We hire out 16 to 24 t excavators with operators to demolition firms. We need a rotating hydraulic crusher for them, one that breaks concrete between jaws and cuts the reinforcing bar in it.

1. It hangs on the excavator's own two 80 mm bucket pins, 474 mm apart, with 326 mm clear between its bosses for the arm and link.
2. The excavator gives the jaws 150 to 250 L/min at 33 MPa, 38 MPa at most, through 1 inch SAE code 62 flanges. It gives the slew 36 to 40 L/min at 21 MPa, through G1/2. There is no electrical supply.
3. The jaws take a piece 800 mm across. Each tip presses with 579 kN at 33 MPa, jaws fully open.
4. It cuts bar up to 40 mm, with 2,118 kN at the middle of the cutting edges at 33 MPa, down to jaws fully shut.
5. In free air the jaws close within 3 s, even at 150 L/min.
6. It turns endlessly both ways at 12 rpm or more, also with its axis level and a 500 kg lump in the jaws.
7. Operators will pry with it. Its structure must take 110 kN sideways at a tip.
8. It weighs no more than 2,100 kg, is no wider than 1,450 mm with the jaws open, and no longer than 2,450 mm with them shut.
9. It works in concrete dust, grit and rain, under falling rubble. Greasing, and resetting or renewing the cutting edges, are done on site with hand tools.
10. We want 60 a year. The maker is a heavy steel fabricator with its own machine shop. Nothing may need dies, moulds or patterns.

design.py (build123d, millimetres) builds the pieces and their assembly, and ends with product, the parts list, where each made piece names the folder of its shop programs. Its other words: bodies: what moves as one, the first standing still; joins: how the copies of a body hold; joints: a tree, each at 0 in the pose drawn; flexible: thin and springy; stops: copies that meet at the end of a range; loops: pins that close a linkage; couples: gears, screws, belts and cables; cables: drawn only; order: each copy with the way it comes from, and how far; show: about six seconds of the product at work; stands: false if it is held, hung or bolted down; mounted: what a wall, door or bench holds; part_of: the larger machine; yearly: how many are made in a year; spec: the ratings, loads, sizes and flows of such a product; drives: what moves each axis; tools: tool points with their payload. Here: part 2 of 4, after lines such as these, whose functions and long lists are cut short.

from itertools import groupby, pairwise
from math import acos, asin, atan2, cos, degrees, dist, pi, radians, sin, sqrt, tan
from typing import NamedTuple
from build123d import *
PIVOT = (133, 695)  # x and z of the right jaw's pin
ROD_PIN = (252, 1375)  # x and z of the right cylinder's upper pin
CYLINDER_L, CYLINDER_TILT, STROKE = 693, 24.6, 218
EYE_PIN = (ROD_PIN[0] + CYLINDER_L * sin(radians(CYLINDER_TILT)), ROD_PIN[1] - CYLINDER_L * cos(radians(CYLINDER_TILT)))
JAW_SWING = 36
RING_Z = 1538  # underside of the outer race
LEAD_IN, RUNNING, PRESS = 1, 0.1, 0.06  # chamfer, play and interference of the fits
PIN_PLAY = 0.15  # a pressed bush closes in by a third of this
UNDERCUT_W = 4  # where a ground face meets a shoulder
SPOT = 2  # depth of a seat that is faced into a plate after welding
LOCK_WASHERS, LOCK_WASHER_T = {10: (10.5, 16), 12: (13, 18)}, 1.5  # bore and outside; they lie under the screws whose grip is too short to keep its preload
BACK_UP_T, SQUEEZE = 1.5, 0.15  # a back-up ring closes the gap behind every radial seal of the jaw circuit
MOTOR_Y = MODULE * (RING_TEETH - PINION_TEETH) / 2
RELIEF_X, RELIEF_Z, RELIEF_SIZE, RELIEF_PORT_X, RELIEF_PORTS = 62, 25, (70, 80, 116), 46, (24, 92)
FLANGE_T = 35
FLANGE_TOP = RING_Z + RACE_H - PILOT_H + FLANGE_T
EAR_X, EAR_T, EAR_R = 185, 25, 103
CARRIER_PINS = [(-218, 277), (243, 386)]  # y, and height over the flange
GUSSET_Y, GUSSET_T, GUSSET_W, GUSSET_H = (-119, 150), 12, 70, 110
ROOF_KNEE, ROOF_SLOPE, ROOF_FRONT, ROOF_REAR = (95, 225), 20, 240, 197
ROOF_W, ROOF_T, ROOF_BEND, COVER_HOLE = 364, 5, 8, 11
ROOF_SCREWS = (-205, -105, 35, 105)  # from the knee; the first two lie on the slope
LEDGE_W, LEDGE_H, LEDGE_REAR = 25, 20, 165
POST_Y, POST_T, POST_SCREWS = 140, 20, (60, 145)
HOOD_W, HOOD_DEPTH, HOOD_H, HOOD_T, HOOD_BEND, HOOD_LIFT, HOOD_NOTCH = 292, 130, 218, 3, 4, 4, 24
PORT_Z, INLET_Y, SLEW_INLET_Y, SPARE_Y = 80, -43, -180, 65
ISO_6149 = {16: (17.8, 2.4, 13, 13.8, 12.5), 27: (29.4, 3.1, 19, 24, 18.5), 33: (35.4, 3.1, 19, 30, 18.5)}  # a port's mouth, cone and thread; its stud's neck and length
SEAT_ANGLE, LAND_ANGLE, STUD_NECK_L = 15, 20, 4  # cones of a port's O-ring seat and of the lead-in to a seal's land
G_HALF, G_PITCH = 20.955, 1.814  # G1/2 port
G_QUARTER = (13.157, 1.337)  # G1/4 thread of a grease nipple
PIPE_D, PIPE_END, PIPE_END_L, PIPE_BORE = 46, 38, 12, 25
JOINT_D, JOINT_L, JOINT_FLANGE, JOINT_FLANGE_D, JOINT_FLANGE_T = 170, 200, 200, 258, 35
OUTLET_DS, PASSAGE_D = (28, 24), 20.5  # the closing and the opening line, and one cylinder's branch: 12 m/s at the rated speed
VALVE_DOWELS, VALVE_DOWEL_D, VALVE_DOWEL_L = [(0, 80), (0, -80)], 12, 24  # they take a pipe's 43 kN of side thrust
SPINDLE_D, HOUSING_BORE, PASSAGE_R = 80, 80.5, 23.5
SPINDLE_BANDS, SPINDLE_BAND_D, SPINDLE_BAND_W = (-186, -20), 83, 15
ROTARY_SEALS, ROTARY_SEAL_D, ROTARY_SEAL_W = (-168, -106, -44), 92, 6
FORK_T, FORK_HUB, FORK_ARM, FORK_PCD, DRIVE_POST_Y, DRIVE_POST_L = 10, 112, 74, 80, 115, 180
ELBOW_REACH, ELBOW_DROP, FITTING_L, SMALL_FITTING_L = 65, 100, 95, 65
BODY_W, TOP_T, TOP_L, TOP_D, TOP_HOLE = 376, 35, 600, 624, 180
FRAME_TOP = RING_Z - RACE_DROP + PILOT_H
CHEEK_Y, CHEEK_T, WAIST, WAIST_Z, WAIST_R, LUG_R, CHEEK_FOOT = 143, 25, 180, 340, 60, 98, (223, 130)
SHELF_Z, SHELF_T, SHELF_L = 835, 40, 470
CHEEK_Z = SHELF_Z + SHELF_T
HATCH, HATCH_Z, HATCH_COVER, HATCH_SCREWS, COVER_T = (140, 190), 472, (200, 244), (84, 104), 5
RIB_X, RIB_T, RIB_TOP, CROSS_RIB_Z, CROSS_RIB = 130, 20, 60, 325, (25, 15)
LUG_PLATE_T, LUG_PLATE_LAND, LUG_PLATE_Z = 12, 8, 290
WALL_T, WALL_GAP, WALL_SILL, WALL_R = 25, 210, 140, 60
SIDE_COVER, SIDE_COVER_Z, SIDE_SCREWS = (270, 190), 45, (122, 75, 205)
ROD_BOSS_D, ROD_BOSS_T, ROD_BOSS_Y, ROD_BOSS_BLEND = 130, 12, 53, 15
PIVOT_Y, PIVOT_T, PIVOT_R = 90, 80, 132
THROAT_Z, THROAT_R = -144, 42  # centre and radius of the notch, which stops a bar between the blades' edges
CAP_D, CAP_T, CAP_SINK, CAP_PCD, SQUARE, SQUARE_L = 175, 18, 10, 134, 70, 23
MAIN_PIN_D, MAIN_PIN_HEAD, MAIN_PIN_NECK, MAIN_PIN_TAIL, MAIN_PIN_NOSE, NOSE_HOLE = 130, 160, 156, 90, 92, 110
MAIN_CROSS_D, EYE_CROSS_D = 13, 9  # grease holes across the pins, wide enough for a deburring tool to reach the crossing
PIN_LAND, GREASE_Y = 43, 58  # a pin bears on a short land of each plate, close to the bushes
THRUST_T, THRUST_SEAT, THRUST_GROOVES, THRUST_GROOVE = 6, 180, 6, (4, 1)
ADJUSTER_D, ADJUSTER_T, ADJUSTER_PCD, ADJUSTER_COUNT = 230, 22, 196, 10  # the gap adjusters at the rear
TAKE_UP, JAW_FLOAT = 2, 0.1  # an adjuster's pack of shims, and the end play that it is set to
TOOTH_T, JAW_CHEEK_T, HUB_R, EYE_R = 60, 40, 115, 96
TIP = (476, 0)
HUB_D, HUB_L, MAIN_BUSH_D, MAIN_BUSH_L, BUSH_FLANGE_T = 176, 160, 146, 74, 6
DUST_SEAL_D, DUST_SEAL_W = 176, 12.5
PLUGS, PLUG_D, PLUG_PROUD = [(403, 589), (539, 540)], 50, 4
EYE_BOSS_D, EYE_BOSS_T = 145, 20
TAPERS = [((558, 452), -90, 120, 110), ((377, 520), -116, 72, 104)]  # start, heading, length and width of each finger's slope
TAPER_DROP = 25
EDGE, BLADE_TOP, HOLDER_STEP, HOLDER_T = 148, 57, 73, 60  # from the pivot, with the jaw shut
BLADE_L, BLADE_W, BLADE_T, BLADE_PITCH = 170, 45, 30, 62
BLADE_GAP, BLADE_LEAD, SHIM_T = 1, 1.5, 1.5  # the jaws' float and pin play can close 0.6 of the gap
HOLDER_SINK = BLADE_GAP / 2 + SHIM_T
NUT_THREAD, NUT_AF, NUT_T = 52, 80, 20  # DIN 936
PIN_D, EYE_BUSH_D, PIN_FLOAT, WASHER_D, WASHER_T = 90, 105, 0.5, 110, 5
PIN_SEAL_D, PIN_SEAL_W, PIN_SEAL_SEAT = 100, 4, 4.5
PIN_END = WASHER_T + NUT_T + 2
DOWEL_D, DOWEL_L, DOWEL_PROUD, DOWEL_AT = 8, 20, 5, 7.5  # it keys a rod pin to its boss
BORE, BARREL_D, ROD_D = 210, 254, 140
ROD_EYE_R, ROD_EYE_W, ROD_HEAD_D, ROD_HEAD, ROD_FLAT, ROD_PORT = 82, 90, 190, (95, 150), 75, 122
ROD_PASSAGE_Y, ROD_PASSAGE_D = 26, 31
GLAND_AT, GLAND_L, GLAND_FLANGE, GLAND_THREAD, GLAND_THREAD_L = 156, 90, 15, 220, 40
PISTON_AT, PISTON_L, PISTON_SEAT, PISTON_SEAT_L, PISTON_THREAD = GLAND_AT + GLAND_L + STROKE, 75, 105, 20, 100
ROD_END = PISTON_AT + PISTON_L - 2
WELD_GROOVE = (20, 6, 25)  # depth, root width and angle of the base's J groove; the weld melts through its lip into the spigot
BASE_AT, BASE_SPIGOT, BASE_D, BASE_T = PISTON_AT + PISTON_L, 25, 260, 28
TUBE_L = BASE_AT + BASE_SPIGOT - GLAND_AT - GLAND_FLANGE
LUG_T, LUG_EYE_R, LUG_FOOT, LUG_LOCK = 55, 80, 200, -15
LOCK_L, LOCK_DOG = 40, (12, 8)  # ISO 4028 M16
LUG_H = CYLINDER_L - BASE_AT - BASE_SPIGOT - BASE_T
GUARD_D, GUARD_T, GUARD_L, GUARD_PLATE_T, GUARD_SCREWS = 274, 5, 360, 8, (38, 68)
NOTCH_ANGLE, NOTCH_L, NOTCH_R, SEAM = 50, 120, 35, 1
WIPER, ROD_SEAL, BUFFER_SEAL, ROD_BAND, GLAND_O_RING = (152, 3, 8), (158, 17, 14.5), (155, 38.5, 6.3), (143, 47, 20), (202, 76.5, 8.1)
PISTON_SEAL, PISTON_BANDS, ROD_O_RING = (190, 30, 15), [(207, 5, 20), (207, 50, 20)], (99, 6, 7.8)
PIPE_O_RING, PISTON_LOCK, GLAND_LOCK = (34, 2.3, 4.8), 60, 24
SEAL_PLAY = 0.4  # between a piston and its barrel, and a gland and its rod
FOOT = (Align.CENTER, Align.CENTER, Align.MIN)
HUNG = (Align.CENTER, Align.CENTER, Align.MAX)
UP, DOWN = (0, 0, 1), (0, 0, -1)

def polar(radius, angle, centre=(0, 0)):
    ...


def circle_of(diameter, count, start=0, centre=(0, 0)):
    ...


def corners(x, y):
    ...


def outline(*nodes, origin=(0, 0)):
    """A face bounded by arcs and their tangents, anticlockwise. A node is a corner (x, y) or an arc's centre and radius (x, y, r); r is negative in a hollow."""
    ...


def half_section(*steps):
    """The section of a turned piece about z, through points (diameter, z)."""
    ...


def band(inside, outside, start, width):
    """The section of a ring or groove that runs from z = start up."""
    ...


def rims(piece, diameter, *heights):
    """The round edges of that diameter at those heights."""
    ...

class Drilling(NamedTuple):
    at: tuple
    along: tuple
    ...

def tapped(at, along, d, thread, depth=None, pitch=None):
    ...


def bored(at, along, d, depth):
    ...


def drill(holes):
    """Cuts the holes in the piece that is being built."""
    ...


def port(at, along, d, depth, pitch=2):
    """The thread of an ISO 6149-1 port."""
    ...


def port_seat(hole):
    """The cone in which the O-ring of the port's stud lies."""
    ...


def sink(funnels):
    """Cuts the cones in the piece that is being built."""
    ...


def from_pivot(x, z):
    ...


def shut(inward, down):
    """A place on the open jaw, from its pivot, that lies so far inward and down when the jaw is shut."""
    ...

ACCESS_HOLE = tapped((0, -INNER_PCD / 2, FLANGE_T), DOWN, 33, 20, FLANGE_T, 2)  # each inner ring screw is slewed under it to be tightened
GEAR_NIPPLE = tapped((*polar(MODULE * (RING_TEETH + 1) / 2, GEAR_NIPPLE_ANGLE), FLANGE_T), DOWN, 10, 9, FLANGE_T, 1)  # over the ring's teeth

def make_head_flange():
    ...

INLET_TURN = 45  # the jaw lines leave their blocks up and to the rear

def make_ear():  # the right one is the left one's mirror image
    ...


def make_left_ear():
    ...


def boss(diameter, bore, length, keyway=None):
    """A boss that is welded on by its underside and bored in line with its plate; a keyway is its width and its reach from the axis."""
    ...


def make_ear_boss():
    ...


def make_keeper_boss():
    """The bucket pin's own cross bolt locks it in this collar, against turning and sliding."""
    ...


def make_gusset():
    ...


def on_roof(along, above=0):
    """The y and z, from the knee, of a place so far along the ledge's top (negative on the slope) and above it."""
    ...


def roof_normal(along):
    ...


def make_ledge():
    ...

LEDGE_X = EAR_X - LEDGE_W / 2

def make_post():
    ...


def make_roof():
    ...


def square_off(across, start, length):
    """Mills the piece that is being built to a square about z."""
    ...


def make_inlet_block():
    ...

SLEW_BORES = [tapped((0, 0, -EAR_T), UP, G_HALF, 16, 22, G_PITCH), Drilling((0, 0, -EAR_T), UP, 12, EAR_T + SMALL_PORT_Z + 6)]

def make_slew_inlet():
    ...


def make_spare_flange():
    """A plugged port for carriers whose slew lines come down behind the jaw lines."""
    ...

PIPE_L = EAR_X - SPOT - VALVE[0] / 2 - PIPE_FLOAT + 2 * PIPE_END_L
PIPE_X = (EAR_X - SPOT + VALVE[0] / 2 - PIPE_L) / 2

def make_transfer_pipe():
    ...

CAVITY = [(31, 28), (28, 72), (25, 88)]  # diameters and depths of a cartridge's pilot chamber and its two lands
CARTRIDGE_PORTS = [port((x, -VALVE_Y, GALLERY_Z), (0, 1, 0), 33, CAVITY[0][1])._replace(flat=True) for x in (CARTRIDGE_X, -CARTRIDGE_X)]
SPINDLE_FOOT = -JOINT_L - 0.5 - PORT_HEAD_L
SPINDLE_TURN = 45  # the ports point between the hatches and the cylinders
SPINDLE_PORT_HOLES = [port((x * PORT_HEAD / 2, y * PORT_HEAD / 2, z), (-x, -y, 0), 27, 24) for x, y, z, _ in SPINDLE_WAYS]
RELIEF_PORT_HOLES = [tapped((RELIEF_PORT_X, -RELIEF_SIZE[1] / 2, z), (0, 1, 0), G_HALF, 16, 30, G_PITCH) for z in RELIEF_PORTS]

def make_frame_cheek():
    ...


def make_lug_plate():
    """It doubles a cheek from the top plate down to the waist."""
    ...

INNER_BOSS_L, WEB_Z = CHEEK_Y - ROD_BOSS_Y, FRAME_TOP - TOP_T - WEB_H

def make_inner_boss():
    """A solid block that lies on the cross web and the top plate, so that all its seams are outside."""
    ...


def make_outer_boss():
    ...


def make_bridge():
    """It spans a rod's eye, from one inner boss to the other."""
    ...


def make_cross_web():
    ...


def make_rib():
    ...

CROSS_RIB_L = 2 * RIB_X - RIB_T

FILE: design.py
def make_cross_rib():
    with BuildPart() as rib:
        Box(CROSS_RIB_L, *CROSS_RIB)
    return rib.part


def make_shelf():
    with BuildPart() as shelf:
        with BuildSketch():
            RectangleRounded(SHELF_L, BODY_W, 15)
            SlotOverall(90, 50, rotation=90, mode=Mode.SUBTRACT)  # lets grit fall out
        extrude(amount=SHELF_T)
    return shelf.part


def side_wall_outline():
    """Its two posts carry the inner bosses' load straight down to the pivot plates."""
    gap, high = WALL_GAP / 2, WEB_Z - CHEEK_Z
    return outline((-CHEEK_Y, 0), (CHEEK_Y, 0), (CHEEK_Y, high), (gap, high), (gap - WALL_R, WALL_SILL + WALL_R, -WALL_R),
                   (WALL_R - gap, WALL_SILL + WALL_R, -WALL_R), (-gap, high), (-CHEEK_Y, high))


SIDE_SCREW_PLACES = [(way * SIDE_SCREWS[0], z) for way in (1, -1) for z in SIDE_SCREWS[1:]]
SIDE_WALL_HOLES = [tapped((*p, WALL_T), DOWN, 12, WALL_T, WALL_T) for p in SIDE_SCREW_PLACES]


def make_side_wall():
    with BuildPart() as wall:
        extrude(side_wall_outline(), WALL_T)
        drill(SIDE_WALL_HOLES)
    return wall.part


def make_side_cover():
    x, low, high, r = SIDE_COVER[0] / 2, SIDE_COVER_Z, SIDE_COVER_Z + SIDE_COVER[1], 15
    with BuildPart() as cover:
        with BuildSketch():
            add(outline((r - x, low + r, r), (x - r, low + r, r), (x - r, high - r, r), (100, high - r, r), (0, high + 20, -90), (-100, high - r, r), (r - x, high - r, r)))
            with Locations(*SIDE_SCREW_PLACES):
                Circle(13.5 / 2, mode=Mode.SUBTRACT)
        extrude(amount=COVER_T)
    return cover.part


def make_hatch_cover():
    with BuildPart() as cover:
        with BuildSketch():
            RectangleRounded(*HATCH_COVER, 14)
            with Locations(*corners(*HATCH_SCREWS)):
                Circle(13.5 / 2, mode=Mode.SUBTRACT)
        extrude(amount=COVER_T)
    return cover.part


# Each main pin goes in from the rear. Its head presses the jaw, between two thrust rings, against the front plate,
# and the shims under its adjuster set the end play; so neither that play nor the blades' gap hangs on the frame's welds.
PIVOTS = [(PIVOT[0], 0), (-PIVOT[0], 0)]
CAP_FLOOR, ADJUSTER_FLOOR = PIVOT_T - CAP_SINK, PIVOT_T - SPOT
THRUST_Y = HUB_L / 2 + BUSH_FLANGE_T + JAW_FLOAT / 2
THRUST_SINK = THRUST_Y + THRUST_T - PIVOT_Y
CAP_SCREWS, ADJUSTER_SCREWS = circle_of(CAP_PCD, 6), circle_of(ADJUSTER_PCD, ADJUSTER_COUNT)
PIVOT_BORES = [bored((*p, THRUST_SINK), UP, MAIN_PIN_D, PIN_LAND + TAKE_UP)._replace(sink=MAIN_PIN_D + 2 * LEAD_IN) for p in PIVOTS]
PIVOT_HOLES = [tapped((px + x, y, CAP_FLOOR), DOWN, 12, 17.2, 20) for px, _ in PIVOTS for x, y in CAP_SCREWS]
REAR_BORES = [bored((*p, ADJUSTER_FLOOR), DOWN, MAIN_PIN_HEAD, ADJUSTER_FLOOR)._replace(sink=MAIN_PIN_HEAD + 2 * LEAD_IN) for p in PIVOTS]
REAR_HOLES = [tapped((px + x, y, ADJUSTER_FLOOR), DOWN, 12, 24) for px, _ in PIVOTS for x, y in ADJUSTER_SCREWS]
ADJUSTER_SEAT = ADJUSTER_D + 2
PIVOT_CLAMPS = [Drilling((x, 110, PIVOT_T), DOWN, 8, PIVOT_T) for x in (200, -200)]  # tooling holes, so that all seats of a plate are cut in one setting


def pivot_plate_outline():
    top, x = SHELF_Z - PIVOT[1], SHELF_L / 2 - 10
    return outline((*PIVOTS[1], PIVOT_R), (0, THROAT_Z, -THROAT_R), (*PIVOTS[0], PIVOT_R), (x, top), (-x, top))


def pivot_plate(seat_d, seat_depth):
    """With seats of that size outside, and those of the thrust rings and dust seals inside."""
    with BuildPart() as plate:
        extrude(pivot_plate_outline(), PIVOT_T)
        with Locations(*[(*p, PIVOT_T) for p in PIVOTS]):
            Hole(seat_d / 2, seat_depth)
        with Locations(*PIVOTS):
            Cylinder(THRUST_SEAT / 2, THRUST_SINK, align=FOOT, mode=Mode.SUBTRACT)
        drill(PIVOT_CLAMPS)
    return plate.part


def make_pivot_plate():
    with BuildPart() as plate:
        add(pivot_plate(CAP_D, CAP_SINK))
        with Locations(*PIVOTS):
            Hole(NOSE_HOLE / 2)
        drill(PIVOT_BORES + PIVOT_HOLES)
    return plate.part


def make_rear_pivot_plate():
    with BuildPart() as plate:
        add(pivot_plate(ADJUSTER_SEAT, SPOT))
        drill(REAR_BORES + REAR_HOLES)
    return plate.part


CAP_BORE_L = 14  # head and lock washer lie half a millimetre under the face


def cap_holes(places, thickness):
    """Through holes, then counterbores, for M12 socket screws."""
    return [Drilling((*p, thickness), DOWN, d, depth, flat=flat) for d, depth, flat in ((13.5, thickness, False), (20, CAP_BORE_L, True)) for p in places]


CAP_HOLES, ADJUSTER_HOLES = cap_holes(CAP_SCREWS, CAP_T), cap_holes(ADJUSTER_SCREWS, ADJUSTER_T)


def cap_blank():
    with BuildPart() as blank:
        Cylinder(CAP_D / 2 - RUNNING, CAP_T, align=FOOT)
        chamfer(rims(blank, CAP_D - 2 * RUNNING, 0, CAP_T), LEAD_IN)
    return blank.part


def cap_window():
    return RectangleRounded(SQUARE, SQUARE, 5.5, mode=Mode.PRIVATE)


def make_pivot_cap():
    with BuildPart() as cap:
        add(cap_blank())
        with BuildSketch():
            add(cap_window())
        extrude(amount=CAP_T, mode=Mode.SUBTRACT)
        drill(CAP_HOLES)
    return cap.part


def make_adjuster():
    with BuildPart() as adjuster:
        Cylinder(ADJUSTER_D / 2, ADJUSTER_T, align=FOOT)
        Hole(MAIN_PIN_TAIL / 2 + 0.25)
        chamfer(adjuster.edges().filter_by(GeomType.CIRCLE), LEAD_IN)
        drill(ADJUSTER_HOLES)
    return adjuster.part


def make_adjuster_shim():  # a pack of leaves from 0.1 to 1 mm, drawn as one
    with BuildPart() as shim:
        with BuildSketch():
            Circle(ADJUSTER_D / 2)
            Circle(MAIN_PIN_HEAD / 2 + 1, mode=Mode.SUBTRACT)
            with Locations(*ADJUSTER_SCREWS):
                Circle(13.5 / 2, mode=Mode.SUBTRACT)
        extrude(amount=TAKE_UP)
    return shim.part


# The main pin is drawn with its square end at +z, and z = 0 in the middle of the jaw.
MAIN_HEAD, MAIN_BACK = THRUST_Y + THRUST_T, PIVOT_Y + ADJUSTER_FLOOR + TAKE_UP
MAIN_LAND, MAIN_SHOULDER = MAIN_HEAD + PIN_LAND, PIVOT_Y + CAP_FLOOR - TAKE_UP
MAIN_ENDS = (MAIN_SHOULDER + SQUARE_L, MAIN_SHOULDER + SQUARE_L - BODY_W)
PIN_SQUARE, NIPPLE_SINK = SQUARE - 2 * RUNNING, 15


def nipple_well(end, d=18):
    """A grease nipple lies sunk in that end of a pin."""
    return Drilling((0, 0, end), DOWN if end > 0 else UP, d, NIPPLE_SINK, flat=True)


def grease_way(end, to, d=10, pitch=1):
    """The drilling from the floor of that well to z = to."""
    along = nipple_well(end).along
    floor = end + along[2] * NIPPLE_SINK
    return tapped((0, 0, floor), along, d, 9, abs(floor - to) + 2.5, pitch)._replace(pointed=True)


MAIN_PIN_WELLS = [nipple_well(end) for end in MAIN_ENDS]
MAIN_PIN_GREASE = [  # the cross holes lie on top, where the pin is neither pulled nor pressed on
    *[grease_way(end, z) for end, z in zip(MAIN_ENDS, (GREASE_Y, -GREASE_Y))],
    *[Drilling((0, MAIN_PIN_D / 2, z), (0, -1, 0), MAIN_CROSS_D, MAIN_PIN_D / 2 + 6) for z in (GREASE_Y, -GREASE_Y)],
]


def main_pin_blank():
    """The rated blade force bends it to 420 MPa."""
    journal, head, (front, rear) = MAIN_PIN_D - PIN_PLAY, MAIN_PIN_HEAD - RUNNING, MAIN_ENDS
    with BuildPart() as blank:
        revolve(half_section((0, rear), (MAIN_PIN_TAIL, rear), (MAIN_PIN_TAIL, -MAIN_BACK), (MAIN_PIN_NECK, -MAIN_BACK), (MAIN_PIN_NECK, -MAIN_LAND), (head, -MAIN_LAND),
                             (head, -MAIN_HEAD), (journal, -MAIN_HEAD), (journal, MAIN_LAND), (MAIN_PIN_NOSE, MAIN_LAND), (MAIN_PIN_NOSE, front), (0, front)), Axis.Z)
        chamfer(rims(blank, journal, MAIN_LAND) + rims(blank, head, -MAIN_HEAD) + rims(blank, MAIN_PIN_TAIL, rear), LEAD_IN)
        revolve(band(journal - 1, MAIN_PIN_D, -MAIN_HEAD, UNDERCUT_W), Axis.Z, mode=Mode.SUBTRACT)
    return blank.part


def make_main_pin():
    with BuildPart() as pin:
        add(main_pin_blank())
        square_off(PIN_SQUARE, MAIN_SHOULDER, SQUARE_L)
        drill(MAIN_PIN_WELLS + MAIN_PIN_GREASE)
    return pin.part


THRUST_BORE, THRUST_D = MAIN_PIN_D + 0.4, MAIN_PIN_HEAD - 0.5


def thrust_ring_blank():
    with BuildPart() as blank:
        revolve(band(THRUST_BORE, THRUST_D, 0, THRUST_T), Axis.Z)
        chamfer(blank.edges().filter_by(GeomType.CIRCLE), 0.5)
    return blank.part


def make_thrust_ring():
    """Grease from the bush crosses its grooved face on the way out under the dust seal."""
    width, depth = THRUST_GROOVE
    with BuildPart() as ring:
        add(thrust_ring_blank())
        with Locations((0, 0, THRUST_T)), PolarLocations(THRUST_D / 2, THRUST_GROOVES):
            Box(THRUST_D / 2, width, depth, align=HUNG, mode=Mode.SUBTRACT)
    return ring.part


ROD_PIN_SPAN, EYE_PIN_SPAN = 2 * (CHEEK_Y + CHEEK_T + LUG_PLATE_T + ROD_BOSS_T), TOOTH_T + 2 * (JAW_CHEEK_T + EYE_BOSS_T)
ROD_BUSH_L, EYE_BUSH_L = 2 * (ROD_BOSS_Y - 1), JAW_CHEEK_T + EYE_BOSS_T
EYE_BUSH_Y, EYE_PIN_END = (TOOTH_T + EYE_BUSH_L) / 2, EYE_PIN_SPAN / 2 + PIN_FLOAT + PIN_END
DOWEL_HOLE = bored((PIN_D / 2, 0, ROD_PIN_SPAN / 2 - DOWEL_AT), (-1, 0, 0), DOWEL_D, DOWEL_L - DOWEL_PROUD)
EYE_PIN_WELL, EYE_PIN_GREASE = nipple_well(EYE_PIN_END, 24), grease_way(EYE_PIN_END, -EYE_BUSH_Y, *G_QUARTER)
EYE_PIN_HOLES = [  # for the lock screw and the grease, all where the pin is least bent
    Drilling((PIN_D / 2, 0, 0), (-1, 0, 0), LOCK_DOG[0] + 0.5, LOCK_DOG[1] + 1), EYE_PIN_GREASE,
    *[Drilling((-PIN_D / 2, 0, z), (1, 0, 0), EYE_CROSS_D, PIN_D / 2) for z in (EYE_BUSH_Y, -EYE_BUSH_Y)],
]


def cylinder_pin(span, holes):
    """A pin for bosses that far apart; its nuts clamp the washers on its own shoulders, so they don't draw the bosses together."""
    body, journal, relief = span / 2 + PIN_FLOAT, PIN_D - PIN_PLAY, NUT_THREAD - 3
    end = body + PIN_END
    half = [(journal, body), (relief, body), (relief, body + 4), (NUT_THREAD, body + 4), (NUT_THREAD, end), (0, end)]
    with BuildPart() as pin:
        revolve(half_section(*[(d, -z) for d, z in reversed(half)], *half), Axis.Z)
        chamfer(rims(pin, journal, body, -body), LEAD_IN)
        chamfer(rims(pin, NUT_THREAD, end, -end), 1.5)
        drill(holes)
    return pin.part


def make_pin_washer():
    with BuildPart() as washer:
        Cylinder(WASHER_D / 2, WASHER_T, align=FOOT)
        Hole(NUT_THREAD / 2 + 0.5)
    return washer.part


def make_rod_pin():
    return cylinder_pin(ROD_PIN_SPAN, [DOWEL_HOLE])


def make_eye_pin():
    """It is locked in the barrel's narrow lug and turns in a bush in each of the jaw's cheeks, at 135 MPa."""
    return cylinder_pin(EYE_PIN_SPAN, [EYE_PIN_WELL, *EYE_PIN_HOLES])


# ================================================================ jaws; the plates are drawn about the pivot
PLUG_PLACES = [from_pivot(*p) for p in PLUGS]


def tooth_outline():
    root, heel = [(x + PIVOT[0], z + PIVOT[1]) for x, z in (shut(HOLDER_STEP, 89), shut(HOLDER_STEP, 283))]
    return outline(TIP, (504, 185, 142), (1111, 400, -500), (592, 590, 20), (305, 739, -60), (*PIVOT, HUB_R), root, heel,
                   (292, 332, -80), (361, 248, 20), (385, 140, -88), (454, 27), origin=PIVOT)


TOOTH_HOLES = [bored((*p, TOOTH_T), DOWN, PLUG_D, TOOTH_T) for p in PLUG_PLACES]


def make_tooth_plate():
    with BuildPart() as plate:
        extrude(tooth_outline(), TOOTH_T)
        Hole(HUB_D / 2)
        drill(TOOTH_HOLES)
    return plate.part


def jaw_cheek_outline():
    return outline((*PIVOT, HUB_R), (243, 614, -20), (300, 555, -50), (340, 484, 14), (374, 470, 14), (440, 488, -36), (440, 435, -80),
                   (538, 354, 20), (572, 354, 20), (620, 505, -20), (596, 545, 20), (*EYE_PIN, EYE_R), (368, 770, -72), origin=PIVOT)


JAW_CHEEK_HOLES = [bored((*p, JAW_CHEEK_T), DOWN, d, JAW_CHEEK_T) for p, d in [(from_pivot(*EYE_PIN), EYE_BUSH_D), *[(p, PLUG_D) for p in PLUG_PLACES]]]


def make_jaw_cheek():
    with BuildPart() as cheek:
        extrude(jaw_cheek_outline(), JAW_CHEEK_T)
        for start, heading, length, width in TAPERS:  # the fingers thin out toward the ends of their welds
            with BuildSketch(Plane((*from_pivot(*start), JAW_CHEEK_T), x_dir=(*polar(1, heading), 0), z_dir=(*polar(1, heading - 90), 0))):
                Polygon((0, 0), (1.1 * length, -1.1 * TAPER_DROP), (1.1 * length, 0), align=None)
            extrude(amount=width / 2, both=True, mode=Mode.SUBTRACT)
        Hole(HUB_D / 2)
        drill(JAW_CHEEK_HOLES)
    return cheek.part


def make_back_cheek():
    with BuildPart() as cheek:
        add(make_jaw_cheek())
        mirror(about=Plane.YZ, mode=Mode.REPLACE)
    return cheek.part


def make_hub():
    with BuildPart() as hub:
        Cylinder((HUB_D - RUNNING) / 2, HUB_L)
        Hole(MAIN_BUSH_D / 2)
        chamfer(rims(hub, HUB_D - RUNNING, HUB_L / 2, -HUB_L / 2) + rims(hub, MAIN_BUSH_D, HUB_L / 2, -HUB_L / 2), LEAD_IN)
    return hub.part


PLUG_L = TOOTH_T + 2 * (JAW_CHEEK_T + PLUG_PROUD)


def make_shear_plug():
    with BuildPart() as plug:
        Cylinder((PLUG_D - RUNNING) / 2, PLUG_L)
        chamfer(plug.edges().filter_by(GeomType.CIRCLE), LEAD_IN)
    return plug.part


def make_eye_boss():
    return boss(EYE_BOSS_D, EYE_BUSH_D, EYE_BOSS_T)


def make_main_bush():
    seat, flange = MAIN_BUSH_D + PRESS, MAIN_PIN_HEAD
    with BuildPart() as bush:
        revolve(half_section((MAIN_PIN_D, -MAIN_BUSH_L), (seat, -MAIN_BUSH_L), (seat, -UNDERCUT_W), (seat - 1, -UNDERCUT_W), (seat - 1, 0), (flange, 0),
                             (flange, BUSH_FLANGE_T), (MAIN_PIN_D, BUSH_FLANGE_T)), Axis.Z)
        chamfer(rims(bush, seat, -MAIN_BUSH_L) + rims(bush, MAIN_PIN_D, -MAIN_BUSH_L, BUSH_FLANGE_T), LEAD_IN)
        chamfer(rims(bush, flange, BUSH_FLANGE_T), 0.5)
        revolve(band(MAIN_PIN_D - 2, MAIN_PIN_D + 3, GREASE_Y - HUB_L / 2 - 2.5, 5), Axis.Z, mode=Mode.SUBTRACT)  # grease groove
    return bush.part


# The blade holder is drawn with the jaw shut, seen from the blade's side: x down from the pivot, y inward, z = 0 on its back.
BLADE_MIDDLE = (BLADE_TOP + BLADE_L / 2, EDGE - BLADE_W / 2)
BLADE_SCREWS = [(k * BLADE_PITCH, 0) for k in (-1, 0, 1)]
HOLDER_LAP = HOLDER_T + HOLDER_SINK - TOOTH_T / 2
BLADE_FLOOR = HOLDER_T - BLADE_T
POCKET_RELIEF = Drilling((BLADE_TOP + BLADE_L - 5, EDGE - BLADE_W + 5, HOLDER_T), DOWN, 16, BLADE_T, flat=True)  # for the blade's spare edge
HOLDER_HOLES = [
    *[Drilling((BLADE_MIDDLE[0] + x, BLADE_MIDDLE[1], 0), UP, 17.5, BLADE_FLOOR) for x, _ in BLADE_SCREWS],
    *[Drilling((BLADE_MIDDLE[0] + x, BLADE_MIDDLE[1], 0), UP, 26, 17, flat=True) for x, _ in BLADE_SCREWS],
]


def holder_outline():
    with BuildSketch() as sketch:
        add(outline((BLADE_TOP, 0), (268, 30, 30), (257, EDGE - 12, 12), (BLADE_TOP, EDGE)))
        Circle(HUB_R + 1, mode=Mode.SUBTRACT)
    return sketch.sketch


def make_blade_holder():
    with BuildPart() as holder:
        extrude(holder_outline(), HOLDER_T)
        with Locations((0, HOLDER_STEP, HOLDER_LAP)):  # it laps over the tooth plate
            Box(3 * EDGE, EDGE, HOLDER_T, align=(Align.MIN, Align.MAX, Align.MIN), mode=Mode.SUBTRACT)
        with Locations((BLADE_TOP + BLADE_L, EDGE - BLADE_W, BLADE_FLOOR)):  # the blade's seat
            Box(2 * BLADE_L, 2 * BLADE_W, BLADE_T, align=(Align.MAX, Align.MIN, Align.MIN), mode=Mode.SUBTRACT)
        drill([*HOLDER_HOLES, POCKET_RELIEF])
    return holder.part


BLADE_HOLES = [tapped((*p, BLADE_T), DOWN, 16, BLADE_T, BLADE_T) for p in BLADE_SCREWS]


def make_blade():
    """Its four long edges are ground square and sharp, and it seats with any of them in use; the bevels at its ends steer it past its mate."""
    with BuildPart() as blade:
        Box(BLADE_L, BLADE_W, BLADE_T, align=FOOT)
        chamfer(blade.edges().filter_by(Axis.Y), BLADE_LEAD)
        drill(BLADE_HOLES)
    return blade.part


def make_blade_shim():  # sets the gap between the blades
    with BuildPart() as shim:
        with BuildSketch():
            RectangleRounded(BLADE_L - 2, BLADE_W - 2, 3)
            with Locations(*BLADE_SCREWS):
                Circle(17.5 / 2, mode=Mode.SUBTRACT)
        extrude(amount=SHIM_T)
    return shim.part


# ================================================================ cylinders
def rod_blank():
    """z = 0 at the rod pin."""
    seat, shoulder = PISTON_SEAT - RUNNING, -PISTON_AT - PISTON_SEAT_L
    with BuildPart() as blank:
        revolve(half_section((0, -ROD_END), (PISTON_THREAD, -ROD_END), (PISTON_THREAD, shoulder - 6), (PISTON_THREAD - 5, shoulder - 6), (PISTON_THREAD - 5, shoulder),
                             (seat, shoulder), (seat, -PISTON_AT), (ROD_D, -PISTON_AT), (ROD_D, -ROD_HEAD[1] - UNDERCUT_W), (ROD_D - 2, -ROD_HEAD[1] - UNDERCUT_W), (ROD_D - 2, -ROD_HEAD[1]),
                             (ROD_HEAD_D, -ROD_HEAD[1]), (ROD_HEAD_D, ROD_EYE_R + 1), (0, ROD_EYE_R + 1)), Axis.Z)
        chamfer(rims(blank, PISTON_THREAD, -ROD_END) + rims(blank, ROD_D, -PISTON_AT), 2)
        chamfer(rims(blank, seat, shoulder), LEAD_IN)
        revolve(band(ROD_O_RING[0], ROD_D, -PISTON_AT - ROD_O_RING[1] - ROD_O_RING[2], ROD_O_RING[2]), Axis.Z, mode=Mode.SUBTRACT)
    return blank.part


# The passage at -y is open at the rod's end and closes the jaw; the one at +y is plugged, opens over the piston and opens the jaw.
ROD_PASSAGE_L = ROD_END - ROD_PORT + 5
ROD_PLUG = tapped((0, ROD_PASSAGE_Y, -ROD_END), UP, 33, 20, ROD_PASSAGE_L, 2)._replace(pointed=True)
ROD_PORTS = [port((-ROD_FLAT, way * ROD_PASSAGE_Y, -ROD_PORT), (1, 0, 0), 27, 24) for way in (-1, 1)]
ROD_PORT_WAYS = [Drilling(hole.at, hole.along, PASSAGE_D, ROD_FLAT) for hole in ROD_PORTS]
ROD_NIPPLE = tapped((ROD_EYE_R, 0, 0), (-1, 0, 0), 10, 9, ROD_EYE_R - EYE_BUSH_D / 2 + 1, 1)
ROD_HOLES = [
    Drilling((0, -ROD_PASSAGE_Y, -ROD_END), UP, ROD_PASSAGE_D, ROD_PASSAGE_L, pointed=True), ROD_PLUG,
    Drilling((0, ROD_D / 2, 12 - PISTON_AT), (0, -1, 0), 16, ROD_D / 2 - ROD_PASSAGE_Y),
    *[tapped((*p, -ROD_HEAD[0]), DOWN, 12, 20) for p in corners(*GUARD_SCREWS)], ROD_NIPPLE,
]


def make_rod():
    with BuildPart() as rod:
        add(rod_blank())
        with Locations((0, 0, -ROD_HEAD[0])):
            Cylinder(ROD_HEAD_D, ROD_HEAD[0] + 2 * ROD_EYE_R, align=FOOT, mode=Mode.SUBTRACT)
        with BuildSketch(Plane.XZ):
            add(outline((-ROD_EYE_R, -ROD_HEAD[0]), (ROD_EYE_R, -ROD_HEAD[0]), (0, 0, ROD_EYE_R)))
            Circle(EYE_BUSH_D / 2, mode=Mode.SUBTRACT)
        extrude(amount=ROD_EYE_W / 2, both=True)
        with Locations((-ROD_FLAT, 0, -ROD_HEAD[0])):  # port face
            Box(ROD_FLAT, ROD_HEAD_D, ROD_HEAD[1] - ROD_HEAD[0], align=(Align.MAX, Align.CENTER, Align.MAX), mode=Mode.SUBTRACT)
        drill(ROD_PORTS + ROD_PORT_WAYS + ROD_HOLES)
        sink(map(port_seat, ROD_PORTS))
    return rod.part


def hung_band(inside, outside, start, width):
    """A ring or groove that starts so far under z = 0."""
    return band(inside, outside, -start - width, width)


PISTON_D = BORE - SEAL_PLAY
PISTON_WALL = (PISTON_D - PISTON_THREAD) / 2
PISTON_HOLES = [
    Drilling((PISTON_D / 2, 0, -PISTON_LOCK), (-1, 0, 0), 11, PISTON_WALL - 26),
    tapped((PISTON_D / 2, 0, -PISTON_LOCK), (-1, 0, 0), 10, PISTON_WALL + 3, PISTON_WALL + 8),
    *[Drilling((*p, -PISTON_L), UP, 14, 15) for p in circle_of(150, 2, 90)],  # for a pin spanner
]


def make_piston():
    with BuildPart() as piston:
        revolve(half_section((PISTON_THREAD, -PISTON_L), (PISTON_D, -PISTON_L), (PISTON_D, 0), (PISTON_SEAT, 0),
                             (PISTON_SEAT, -PISTON_SEAT_L - 2), (PISTON_THREAD, -PISTON_SEAT_L - 2)), Axis.Z)
        chamfer(rims(piston, PISTON_D, 0, -PISTON_L) + rims(piston, PISTON_SEAT, 0), LEAD_IN)
        for root, start, width in (PISTON_SEAL, *PISTON_BANDS):
            revolve(hung_band(root, BORE, start, width), Axis.Z, mode=Mode.SUBTRACT)
        drill(PISTON_HOLES)
    return piston.part


GLAND_HOLES = [Drilling((*p, 0), DOWN, 14, 10) for p in circle_of(BORE, 4, 45)]  # for a pin spanner


def make_gland():
    bore, spigot, end, relief = ROD_D + SEAL_PLAY, BORE - RUNNING, -GLAND_FLANGE - GLAND_THREAD_L, GLAND_THREAD - 5
    with BuildPart() as gland:
        revolve(half_section((bore, 0), (bore, 20 - GLAND_L), (ROD_D + 20, 20 - GLAND_L), (ROD_D + 20, -GLAND_L), (spigot, -GLAND_L), (spigot, end),
                             (GLAND_THREAD, end), (GLAND_THREAD, -GLAND_FLANGE - 6), (relief, -GLAND_FLANGE - 6), (relief, -GLAND_FLANGE),
                             (BARREL_D, -GLAND_FLANGE), (BARREL_D, 0)), Axis.Z)
        chamfer(rims(gland, BARREL_D, 0) + rims(gland, GLAND_THREAD, end), 2)
        chamfer(rims(gland, spigot, -GLAND_L) + rims(gland, bore, 0), LEAD_IN)
        for root, start, width in (WIPER, ROD_SEAL, BUFFER_SEAL, ROD_BAND):
            revolve(hung_band(ROD_D, root, start, width), Axis.Z, mode=Mode.SUBTRACT)
        revolve(hung_band(GLAND_O_RING[0], BORE, *GLAND_O_RING[1:]), Axis.Z, mode=Mode.SUBTRACT)
        drill(GLAND_HOLES)
    return gland.part


MOUTH_L, MOUTH_WALL = GLAND_THREAD_L + 2, (BARREL_D - GLAND_THREAD) / 2
GLAND_LOCK_HOLE = tapped((BARREL_D / 2, 0, -GLAND_LOCK), (-1, 0, 0), 10, MOUTH_WALL + 3, MOUTH_WALL + 8)

def make_barrel():
    depth, root, angle = WELD_GROOVE
    lip = BARREL_D - 2 * depth
    with BuildPart() as barrel:
        revolve(half_section((BORE, -TUBE_L), (lip, -TUBE_L), (lip, root - TUBE_L), (BARREL_D, root + depth * tan(radians(angle)) - TUBE_L), (BARREL_D, 0),
                             (GLAND_THREAD, 0), (GLAND_THREAD, -MOUTH_L), (GLAND_THREAD + 1, -MOUTH_L),
                             (GLAND_THREAD + 1, -MOUTH_L - 6), (BORE + 4, -MOUTH_L - 6), (BORE, -MOUTH_L - 16)), Axis.Z)  # threaded mouth
        chamfer(rims(barrel, BARREL_D, 0), LEAD_IN)
        drill([GLAND_LOCK_HOLE])
    return barrel.part


def make_barrel_base():
    spigot, foot = BORE - 2 * RUNNING, -BASE_SPIGOT - BASE_T
    with BuildPart() as base:
        revolve(half_section((0, foot), (BASE_D, foot), (BASE_D, -BASE_SPIGOT), (spigot, -BASE_SPIGOT), (spigot, 0),
                             (BORE - 40, 0), (BORE - 40, -3), (0, -3)), Axis.Z)  # the recess lets oil under the piston
        chamfer(rims(base, BASE_D, foot, -BASE_SPIGOT), 4)
        chamfer(rims(base, spigot, 0), LEAD_IN)
    return base.part


def lug_outline():
    return outline((LUG_FOOT / 2, LUG_H), (-LUG_FOOT / 2, LUG_H), (0, 0, LUG_EYE_R))


LUG_WALL = LUG_EYE_R - PIN_D / 2
LUG_HOLES = [
    bored((0, 0, LUG_T), DOWN, PIN_D, LUG_T)._replace(sink=PIN_D + 2 * LEAD_IN),
    tapped((*polar(LUG_EYE_R, LUG_LOCK), LUG_T / 2), (*polar(-1, LUG_LOCK), 0), 16, LUG_WALL + 10, LUG_WALL + 16),
]


def make_barrel_lug():
    with BuildPart() as lug:
        extrude(lug_outline(), LUG_T)
        drill(LUG_HOLES)
    return lug.part


BUSH_GREASE = [Drilling((EYE_BUSH_D / 2 + 1, 0, 0), (-1, 0, 0), 5, (EYE_BUSH_D - PIN_D) / 2 + 1)]


def pin_bush(length, holes=()):
    """With the seat of a dust seal in each end."""
    seat, floor = EYE_BUSH_D + PRESS, length / 2 - PIN_SEAL_SEAT
    with BuildPart() as bush:
        Cylinder(seat / 2, length)
        chamfer(bush.edges().filter_by(GeomType.CIRCLE), LEAD_IN)
        Hole(PIN_D / 2)
        for start in (floor, -length / 2):
            revolve(band(PIN_D - 2, PIN_SEAL_D, start, PIN_SEAL_SEAT), Axis.Z, mode=Mode.SUBTRACT)
        chamfer(rims(bush, PIN_D, floor, -floor), 0.5)
        revolve(band(PIN_D - 2, PIN_D + 3, -1.5, 3), Axis.Z, mode=Mode.SUBTRACT)  # grease groove
        drill(holes)
    return bush.part


def make_rod_bush():
    return pin_bush(ROD_BUSH_L, BUSH_GREASE)


def make_eye_bush():
    return pin_bush(EYE_BUSH_L)


def make_guard():
    """A rolled sleeve that hangs from z = 0, with its seam and the notch for the hoses on -x."""
    with BuildPart() as guard:
        revolve(hung_band(GUARD_D - 2 * GUARD_T, GUARD_D, 0, GUARD_L), Axis.Z)
        with BuildSketch(Plane.XY.offset(-NOTCH_L)):
            Polygon((0, 0), polar(GUARD_D, 180 - NOTCH_ANGLE), polar(GUARD_D, 180 + NOTCH_ANGLE), align=None)
        extrude(amount=NOTCH_L, mode=Mode.SUBTRACT)
        roots = guard.edges().filter_by(GeomType.LINE).filter_by(lambda e: abs(e.center().Z + NOTCH_L) < 0.01)
        fillet(roots, NOTCH_R)
        Box(GUARD_D, SEAM, GUARD_L, align=(Align.MAX, Align.CENTER, Align.MAX), mode=Mode.SUBTRACT)
    return guard.part


def make_guard_plate():
    chord = GUARD_D / 2 * cos(radians(NOTCH_ANGLE))
    with BuildPart() as plate:
        with BuildSketch():
            Circle(GUARD_D / 2)
            with Locations((-chord, 0)):
                Rectangle(GUARD_D, GUARD_D, align=(Align.MAX, Align.CENTER), mode=Mode.SUBTRACT)
            with Locations((ROD_EYE_R + 4, 0)):
                RectangleRounded(GUARD_D, ROD_BUSH_L + 2, 4, align=(Align.MAX, Align.CENTER), mode=Mode.SUBTRACT)
            with Locations(*corners(*GUARD_SCREWS)):
                Circle(13.5 / 2, mode=Mode.SUBTRACT)
        extrude(amount=GUARD_PLATE_T)
    return plate.part


# ================================================================ bought parts
def hexagon(across_flats, start, height, mode=Mode.ADD):
    with BuildSketch(Plane.XY.offset(start)) as sketch:
        RegularPolygon(across_flats / 2, 6, major_radius=False)
    extrude(sketch.sketch, height, mode=mode)


def socket_screw(d, length):
    head, key = {10: (16, 8), 12: (18, 10), 16: (24, 14)}[d]
    with BuildPart() as screw:
        revolve(half_section((0, -length), (d - 1.2, -length), (d, 0.6 - length), (d, 0), (head, 0), (head, 0.9 * d), (head - 0.2 * d, d), (0, d)), Axis.Z)
        hexagon(key, 0.45 * d, d, Mode.SUBTRACT)
    return screw.part


def hex_screw(d, length):
    across_flats, height = {10: (16, 6.4), 12: (18, 7.5)}[d]
    with BuildPart() as screw:
        Cylinder(d / 2, length, align=HUNG)
        chamfer(rims(screw, d, -length), 0.6)
        hexagon(across_flats, 0, height)
    return screw.part


def lock_washer(d):
    """A serrated conical washer, as its screw presses it flat."""
    with BuildPart() as washer:
        revolve(band(*LOCK_WASHERS[d], 0, LOCK_WASHER_T), Axis.Z)
    return washer.part


def make_end_screw():
    with BuildPart() as screw:
        revolve(half_section((0, -25), (10, -25), (10, -6.2), (22.4, 0), (0, 0)), Axis.Z)
        hexagon(6, -4, 4, Mode.SUBTRACT)
    return screw.part


def grub(d, length, key):
    """A set screw or a flush screw plug."""
    with BuildPart() as plug:
        Cylinder(d / 2, length, align=HUNG)
        hexagon(key, -min(length, d) / 2, d, Mode.SUBTRACT)
    return plug.part


def make_eye_lock():
    with BuildPart() as screw:
        add(grub(16, LOCK_L - LOCK_DOG[1], 8))
        with Locations((0, 0, -LOCK_L)):
            Cylinder(LOCK_DOG[0] / 2, LOCK_DOG[1], align=FOOT)
    return screw.part


def dowel_pin(d, length):
    with BuildPart() as dowel:
        Cylinder(d / 2, length, align=FOOT)
    return dowel.part


def make_port_plug():
    with BuildPart() as plug:
        Cylinder(G_HALF / 2, 14, align=HUNG)
        hexagon(27, 0, 10)
    return plug.part


def make_pin_nut():
    face, rim = NUT_AF - 2, NUT_AF + 14
    with BuildPart() as nut:
        revolve(half_section((NUT_THREAD, 0), (face, 0), (rim, 4.5), (rim, NUT_T - 4.5), (face, NUT_T), (NUT_THREAD, NUT_T)), Axis.Z)
        hexagon(NUT_AF, 0, NUT_T, Mode.INTERSECT)
    return nut.part


def grease_nipple(d, across_flats):
    with BuildPart() as nipple:
        revolve(half_section((0, -6), (d, -6), (d, 0), (6, 0), (6, 7), (4.5, 8), (6.5, 10.5), (4, 13), (0, 13)), Axis.Z)
        hexagon(across_flats, 0, 4)
    return nipple.part


def ring(inside, outside, width):
    with BuildPart() as piece:
        revolve(hung_band(inside, outside, 0, width), Axis.Z)
    return piece.part


def bead_seal(inside, outside, width):
    """A double-acting seal for that groove, with its crowns as they stand before it is fitted."""
    bead = SQUEEZE * (outside - inside) / 2
    with BuildPart() as piece:
        revolve(half_section((inside + bead, 0), (inside - bead, -0.4 * width), (inside - bead, -0.6 * width), (inside + bead, -width),
                             (outside - bead, -width), (outside + bead, -0.6 * width), (outside + bead, -0.4 * width), (outside - bead, 0)), Axis.Z)
    return piece.part


def cup_seal(inside, outside, width):
    """A U-cup for that groove, with its lips toward -z as they stand before it is fitted."""
    bead, middle = SQUEEZE * (outside - inside) / 2, (inside + outside) / 2
    with BuildPart() as piece:
        revolve(half_section((inside + bead, 0), (inside - bead, -0.8 * width), (inside + bead, -width), (middle - bead, -width), (middle, -0.7 * width),
                             (middle + bead, -width), (outside - bead, -width), (outside + bead, -0.8 * width), (outside - bead, 0)), Axis.Z)
    return piece.part


def o_ring(bore, cord):
    with BuildPart() as piece:
        Torus((bore + cord) / 2, cord / 2)
    return piece.part


def make_dust_seal():
    """A V-ring, stretched on a bush's flange, with its lip as it stands before it is fitted."""
    bore, body = MAIN_PIN_HEAD, BUSH_FLANGE_T
    with BuildPart() as piece:
        revolve(half_section((bore - 1.4, 0), (bore + 9, 0), (DUST_SEAL_D, body), (bore + 6, body + 1), (DUST_SEAL_D, DUST_SEAL_W - 1), (DUST_SEAL_D - 2, DUST_SEAL_W),
                             (bore + 1, body + 2), (bore - 1.4, body - 1)), Axis.Z)
    return piece.part


def stud(d):
    """The thread and neck of an ISO 6149-2 stud, from its tip up to the port's face."""
    neck, length = ISO_6149[d][3:]
    return (d, -length), (d, -STUD_NECK_L), (neck, -STUD_NECK_L), (neck, 0)


def cartridge(adjuster):
    """A three-port screw-in valve; its nose points to -z."""
    (_, pilot_end), (side, side_end), (nose, nose_end) = CAVITY
    land = pilot_end + 11
    with BuildPart() as valve:
        revolve(half_section((0, 2 - nose_end), (nose - RUNNING, 2 - nose_end), (nose - RUNNING, -side_end), (18, -side_end), (18, -land), (side - RUNNING, -land),
                             (side - RUNNING, -pilot_end - 3), (24, -pilot_end - 3), (24, stud(33)[0][1]), *stud(33), (20, 0), (20, 14 + adjuster), (0, 14 + adjuster)), Axis.Z)
        hexagon(41, 0, 14)
    return valve.part


def make_throttle_check():
    with BuildPart() as valve:
        revolve(half_section((0, -34), (7.9, -34), (7.9, -28), (11, -28), (11, stud(16)[0][1]), *stud(16), (12, 0), (12, 18), (0, 18)), Axis.Z)
        hexagon(22, 0, 8)
    return valve.part


def hose_fitting(end, across_flats, ferrule, length, bore):
    """A port stud, swivel nut and crimped ferrule; z = 0 lies on the port's face."""
    thread, tip = end[0]
    with BuildPart() as fitting:
        revolve(half_section((0, tip), *end, (thread - 3, 0.1 * length), (thread - 3, 0.45 * length), (ferrule, 0.45 * length), (ferrule, length), (0, length)), Axis.Z)
        hexagon(across_flats, 0, 0.12 * length)
        hexagon(across_flats, 0.18 * length, 0.2 * length)
        Hole(bore / 2)
    return fitting.part


def make_elbow():
    """As the straight fitting, but it bends toward +x."""
    bend, tip = 28, stud(27)[0][1]
    with BuildPart() as elbow:
        with BuildLine() as path:
            FilletPolyline((0, 0, tip), (0, 0, ELBOW_REACH), (ELBOW_DROP, 0, ELBOW_REACH), radius=bend)
        with BuildSketch(Plane.XY.offset(tip)):
            Circle(12)
        sweep(path=path.line)
        with Locations((0, 0, tip)):
            Cylinder(27 / 2, -tip - STUD_NECK_L, align=FOOT)
        hexagon(32, 0, 11)
        hexagon(32, 16, 18)
        with Locations(Plane((ELBOW_DROP, 0, ELBOW_REACH), z_dir=(1, 0, 0))):
            Cylinder(19, 52, align=HUNG)
        with BuildSketch(Plane.XY.offset(tip)):
            Circle(8)
        sweep(path=path.line, mode=Mode.SUBTRACT)
    return elbow.part


# ================================================================ places
def seat(hole, sunk=0):
    """Where a part that screws into the hole sits, with its z pointing out."""
    return Plane(hole.at, z_dir=-Vector(hole.along)).offset(-sunk).location


SIDES = [Rot(0, 0, 0), Rot(0, 0, 180)]  # right and left, or front and rear
FLIPS = [Rot(0, 0, 0), Rot(0, 180, 0)]  # the two ends of a pin
FRONT = Plane.XZ.location  # a plate that faces the front: its z points to -y
HEAD = Pos(0, 0, FLANGE_TOP)
FLANGE = HEAD * Pos(0, 0, -FLANGE_T)
RING = Pos(0, 0, RING_Z)
TOP = Pos(0, 0, FRAME_TOP - TOP_T)
MOTOR = HEAD * Pos(0, MOTOR_Y, 0)
RELIEF = MOTOR * Pos(RELIEF_X, 0, RELIEF_Z)
VALVE_AT = HEAD * Pos(0, 0, JOINT_FLANGE_T)
SPINDLE = HEAD * Pos(0, 0, SPINDLE_FOOT) * Rot(0, 0, -SPINDLE_TURN)
FORK = HEAD * Pos(0, 0, SPINDLE_FOOT - FORK_T)
ROOF = HEAD * Pos(0, *ROOF_KNEE)
HOOD = HEAD * Pos(0, POST_Y + POST_T, HOOD_LIFT)
CHEEKS = [side * Pos(0, -CHEEK_Y, CHEEK_Z) * FRONT for side in SIDES]
WALLS = [side * Pos(WAIST - WALL_T, 0, CHEEK_Z) * Plane.YZ.location for side in SIDES]
PIVOT_PLATES = [side * Pos(0, -PIVOT_Y, PIVOT[1]) * FRONT for side in SIDES]
LUG_PLATES = [cheek * Pos(0, 0, CHEEK_T + LUG_PLATE_T / 2) * flip * Pos(0, 0, -LUG_PLATE_T / 2) for cheek in CHEEKS for flip in FLIPS]
CAPS = [PIVOT_PLATES[0] * Pos(*p, CAP_FLOOR) for p in PIVOTS]
ADJUSTERS = [PIVOT_PLATES[1] * Pos(*p, ADJUSTER_FLOOR + TAKE_UP) for p in reversed(PIVOTS)]
MAIN_PINS = [Pos(x, 0, PIVOT[1]) * FRONT for x, _ in PIVOTS]
JAWS = [side * Pos(PIVOT[0], 0, PIVOT[1]) * FRONT for side in SIDES]
HOLDERS = [jaw * Rot(0, 0, JAW_SWING - 90) * Pos(0, 0, HOLDER_T + HOLDER_SINK) * Rot(180, 0, 0) for jaw in JAWS]
CYLINDERS = [side * Pos(ROD_PIN[0], 0, ROD_PIN[1]) * Rot(0, -CYLINDER_TILT, 0) for side in SIDES]
BLADES = [holder * Pos(*BLADE_MIDDLE, BLADE_FLOOR) for holder in HOLDERS]
ROD_PINS = [side * Pos(ROD_PIN[0], 0, ROD_PIN[1]) * FRONT for side in SIDES]
EYES = [jaw * Pos(*from_pivot(*EYE_PIN)) for jaw in JAWS]
EYE_BUSHES = [eye * flip * Pos(0, 0, EYE_BUSH_Y) for eye in EYES for flip in FLIPS]
ROD_BUSHES = [cylinder * FRONT for cylinder in CYLINDERS]
LUGS = [cylinder * Pos(0, 0, -CYLINDER_L) * FRONT * Pos(0, 0, -LUG_T / 2) for cylinder in CYLINDERS]
EYE_PINS = [lug * Pos(0, 0, LUG_T / 2) * Rot(0, 0, LUG_LOCK) * Rot(turn, 0, 0) for lug, turn in zip(LUGS, (180, 0))]  # both are greased from the rear
ROD_PIN_ENDS, EYE_PIN_ENDS = [[pin * flip * Pos(0, 0, span / 2 + PIN_FLOAT) for pin in pins for flip in FLIPS] for pins, span in ((ROD_PINS, ROD_PIN_SPAN), (EYE_PINS, EYE_PIN_SPAN))]
PISTONS = [cylinder * Pos(0, 0, -PISTON_AT) for cylinder in CYLINDERS]
GLANDS = [cylinder * Pos(0, 0, -GLAND_AT) for cylinder in CYLINDERS]
GUARDS = [cylinder * Pos(0, 0, -ROD_HEAD[0]) for cylinder in CYLINDERS]


def on_ears(y, z=PORT_Z, x=EAR_X + EAR_T):
    """That place on the right and on the left ear, with z pointing out and y up."""
    return [HEAD * Pos(0, y, z) * side * Pos(x, 0, 0) * Plane.YZ.location for side in SIDES]


def flanks(start, width):
    """The places of the back-up rings at both walls of a groove that starts so far under z = 0."""
    return [Pos(0, 0, -start), Pos(0, 0, BACK_UP_T - start - width)]


def in_seat(d):
    """The place of the O-ring on a stud of that size."""
    return Pos(0, 0, -ISO_6149[d][1] / 2)


EARS = on_ears(0, 0, EAR_X)
KEEPERS, *EAR_BOSSES = [[on_ears(*pin, EAR_X + EAR_T / 2)[k] * flip * Pos(0, 0, EAR_T / 2) for pin in CARRIER_PINS] for flip in FLIPS for k in (0, 1)]
INLETS = [place * Rot(0, 0, turn) for place, turn in zip(on_ears(INLET_Y, x=EAR_X + EAR_T - SPOT), (-INLET_TURN, INLET_TURN))]
PIPES = on_ears(INLET_Y, x=PIPE_X)
PIPE_GROOVES = [pipe * end * Pos(0, 0, PIPE_O_RING[1]) for pipe in PIPES for end in (Pos(), Pos(0, 0, PIPE_L) * FLIPS[1])]
CARTRIDGES = [VALVE_AT * Pos(mouth.at) * FRONT for mouth in CARTRIDGE_PORTS]
ELBOWS = [SPINDLE * Plane(hole.at, x_dir=DOWN, z_dir=-Vector(hole.along)).location for hole in SPINDLE_PORT_HOLES]
ROD_FITTINGS = [cylinder * seat(hole) for cylinder in CYLINDERS for hole in ROD_PORTS]
ROOF_SEATS = [ROOF * Plane((x, *on_roof(s, ROOF_T)), (1, 0, 0), (0, *roof_normal(s))).location for s in ROOF_SCREWS for x in (LEDGE_X, -LEDGE_X)]
HOOD_SEATS = [HOOD * Pos(x, HOOD_T, z - HOOD_LIFT) * Rot(-90, 0, 0) for z in POST_SCREWS for x in (LEDGE_X, -LEDGE_X)]
HATCH_SEATS = [place * Pos(x, HATCH_Z + y, CHEEK_T + COVER_T) for place in CHEEKS for x, y in corners(*HATCH_SCREWS)]
SIDE_SEATS = [place * Pos(*p, WALL_T + COVER_T) for place in WALLS for p in SIDE_SCREW_PLACES]
CAP_SEATS = [place * Pos(*p, CAP_T - CAP_BORE_L) for place in CAPS for p in CAP_SCREWS]
ADJUSTER_SEATS = [place * Pos(*p, ADJUSTER_T - CAP_BORE_L) for place in ADJUSTERS for p in ADJUSTER_SCREWS]
GUARD_SEATS = [place * Pos(*p, GUARD_PLATE_T) for place in GUARDS for p in corners(*GUARD_SCREWS)]
ON_WASHER = Pos(0, 0, LOCK_WASHER_T)
SLEW_FITTINGS = [*[inlet * seat(SLEW_BORES[0]) for inlet in on_ears(SLEW_INLET_Y)], *[RELIEF * seat(hole) for hole in RELIEF_PORT_HOLES]]

if __name__ == "__main__":
    ear_boss, keeper_boss, gusset, ledge, post = make_ear_boss(), make_keeper_boss(), make_gusset(), make_ledge(), make_post()
    inlet_block, slew_inlet, spare_flange, transfer_pipe = make_inlet_block(), make_slew_inlet(), make_spare_flange(), make_transfer_pipe()
    frame_cheek, lug_plate, inner_boss, outer_boss, rib, cross_rib = make_frame_cheek(), make_lug_plate(), make_inner_boss(), make_outer_boss(), make_rib(), make_cross_rib()
    bridge, cross_web, side_wall, side_cover, hatch_cover = make_bridge(), make_cross_web(), make_side_wall(), make_side_cover(), make_hatch_cover()
    pivot_cap, adjuster, adjuster_shim, thrust_ring = make_pivot_cap(), make_adjuster(), make_adjuster_shim(), make_thrust_ring()
    main_pin, rod_pin, eye_pin, pin_washer = make_main_pin(), make_rod_pin(), make_eye_pin(), make_pin_washer()
    tooth_plate, jaw_cheek, back_cheek, hub, shear_plug = make_tooth_plate(), make_jaw_cheek(), make_back_cheek(), make_hub(), make_shear_plug()
    eye_boss, main_bush, blade_holder, blade, blade_shim = make_eye_boss(), make_main_bush(), make_blade_holder(), make_blade(), make_blade_shim()
    rod, piston, gland, barrel, barrel_base, barrel_lug = make_rod(), make_piston(), make_gland(), make_barrel(), make_barrel_base(), make_barrel_lug()
    rod_bush, eye_bush, guard, guard_plate = make_rod_bush(), make_eye_bush(), make_guard(), make_guard_plate()
    pin_nut, nipple, port_plug, elbow, eye_lock, dust_seal = make_pin_nut(), grease_nipple(10, 11), make_port_plug(), make_elbow(), make_eye_lock(), make_dust_seal()
    eye_nipple = grease_nipple(G_QUARTER[0], 14)
    dowel, valve_dowel, gland_lock, piston_lock = dowel_pin(DOWEL_D, DOWEL_L), dowel_pin(VALVE_DOWEL_D, VALVE_DOWEL_L), grub(10, 16, 5), grub(10, 25, 5)
    rod_fitting, slew_fitting = hose_fitting(stud(27), 32, 38, FITTING_L, 16), hose_fitting(((G_HALF, -14), (G_HALF, 0)), 27, 28, SMALL_FITTING_L, 10)
    pilot_plug, drain_plug, passage_plug, gallery_plug, rod_plug = grub(8, 8, 4), grub(10, 8, 5), grub(22, 10, 10), grub(27, 12, 12), grub(33, 16, 17)
    rotary_seal, piston_seal = bead_seal(SPINDLE_D, ROTARY_SEAL_D, ROTARY_SEAL_W), bead_seal(PISTON_SEAL[0], BORE, PISTON_SEAL[2] - 2 * BACK_UP_T)
    rod_seal, buffer_seal = cup_seal(ROD_D, ROD_SEAL[0], ROD_SEAL[2] - BACK_UP_T), cup_seal(ROD_D, *BUFFER_SEAL[::2])
    wiper, pin_seal = bead_seal(ROD_D, *WIPER[::2]), bead_seal(PIN_D, PIN_SEAL_D, PIN_SEAL_W)
    rod_band, piston_band, spindle_band = ring(ROD_D, *ROD_BAND[::2]), ring(PISTON_BANDS[0][0], BORE, PISTON_BANDS[0][2]), ring(SPINDLE_D, SPINDLE_BAND_D, SPINDLE_BAND_W)
    pipe_back_up, rotary_back_up, rod_back_up, piston_back_up, seal_back_up, back_up = [ring(*size, BACK_UP_T) for size in (
        (PIPE_O_RING[0], PIPE_END), (SPINDLE_D, ROTARY_SEAL_D), (ROD_O_RING[0], PISTON_SEAT), (PISTON_SEAL[0], BORE), (ROD_D, ROD_SEAL[0]), (GLAND_O_RING[0], BORE))]
    pipe_ring, outlet_ring, rod_ring, gland_ring = o_ring(PIPE_O_RING[0], 2.5), o_ring(30, 2.5), o_ring(ROD_O_RING[0], 3.5), o_ring(GLAND_O_RING[0], 5)
    port_ring, cartridge_ring = o_ring(23.6, 2.9), o_ring(29.6, 2.9)
    m10x25, m10x35, m10x80, m10x120 = [socket_screw(10, length) for length in (25, 35, 80, 120)]
    m12x20, m12x30, m12x40, m12x65 = [socket_screw(12, length) for length in (20, 30, 40, 65)]
    m16x40, m16x80 = socket_screw(16, 40), socket_screw(16, 80)
    hex10x20, hex12x25, lock10, lock12 = hex_screw(10, 20), hex_screw(12, 25), lock_washer(10), lock_washer(12)

    assembly = Compound(children=[
        FLANGE * make_head_flange(),  # Head flange-1
        FLANGE * seat(ACCESS_HOLE) * rod_plug,  # Access plug-1
        FLANGE * seat(GEAR_NIPPLE) * nipple,  # Gear nipple-1
        EARS[0] * make_ear(),  # Ear-1
        EARS[1] * make_left_ear(),  # Left ear-1
        *[place * ear_boss for pair in EAR_BOSSES for place in pair],  # Ear boss
        *[place * keeper_boss for place in KEEPERS],  # Keeper boss
        *[HEAD * Pos(0, y, 0) * side * Pos(EAR_X + EAR_T, GUSSET_T / 2, 0) * FRONT * gusset for side in SIDES for y in GUSSET_Y],  # Gusset
        *[ROOF * Pos(x - LEDGE_W / 2, 0, 0) * Plane.YZ.location * ledge for x in (LEDGE_X, -LEDGE_X)],  # Ledge
        *[HEAD * Pos(x, POST_Y + POST_T / 2, 0) * post for x in (LEDGE_X, -LEDGE_X)],  # Post
        ROOF * make_roof(),  # Roof-1
        *[place * lock10 for place in ROOF_SEATS],  # Roof lock washer
        *[place * ON_WASHER * hex10x20 for place in ROOF_SEATS],  # Roof screw
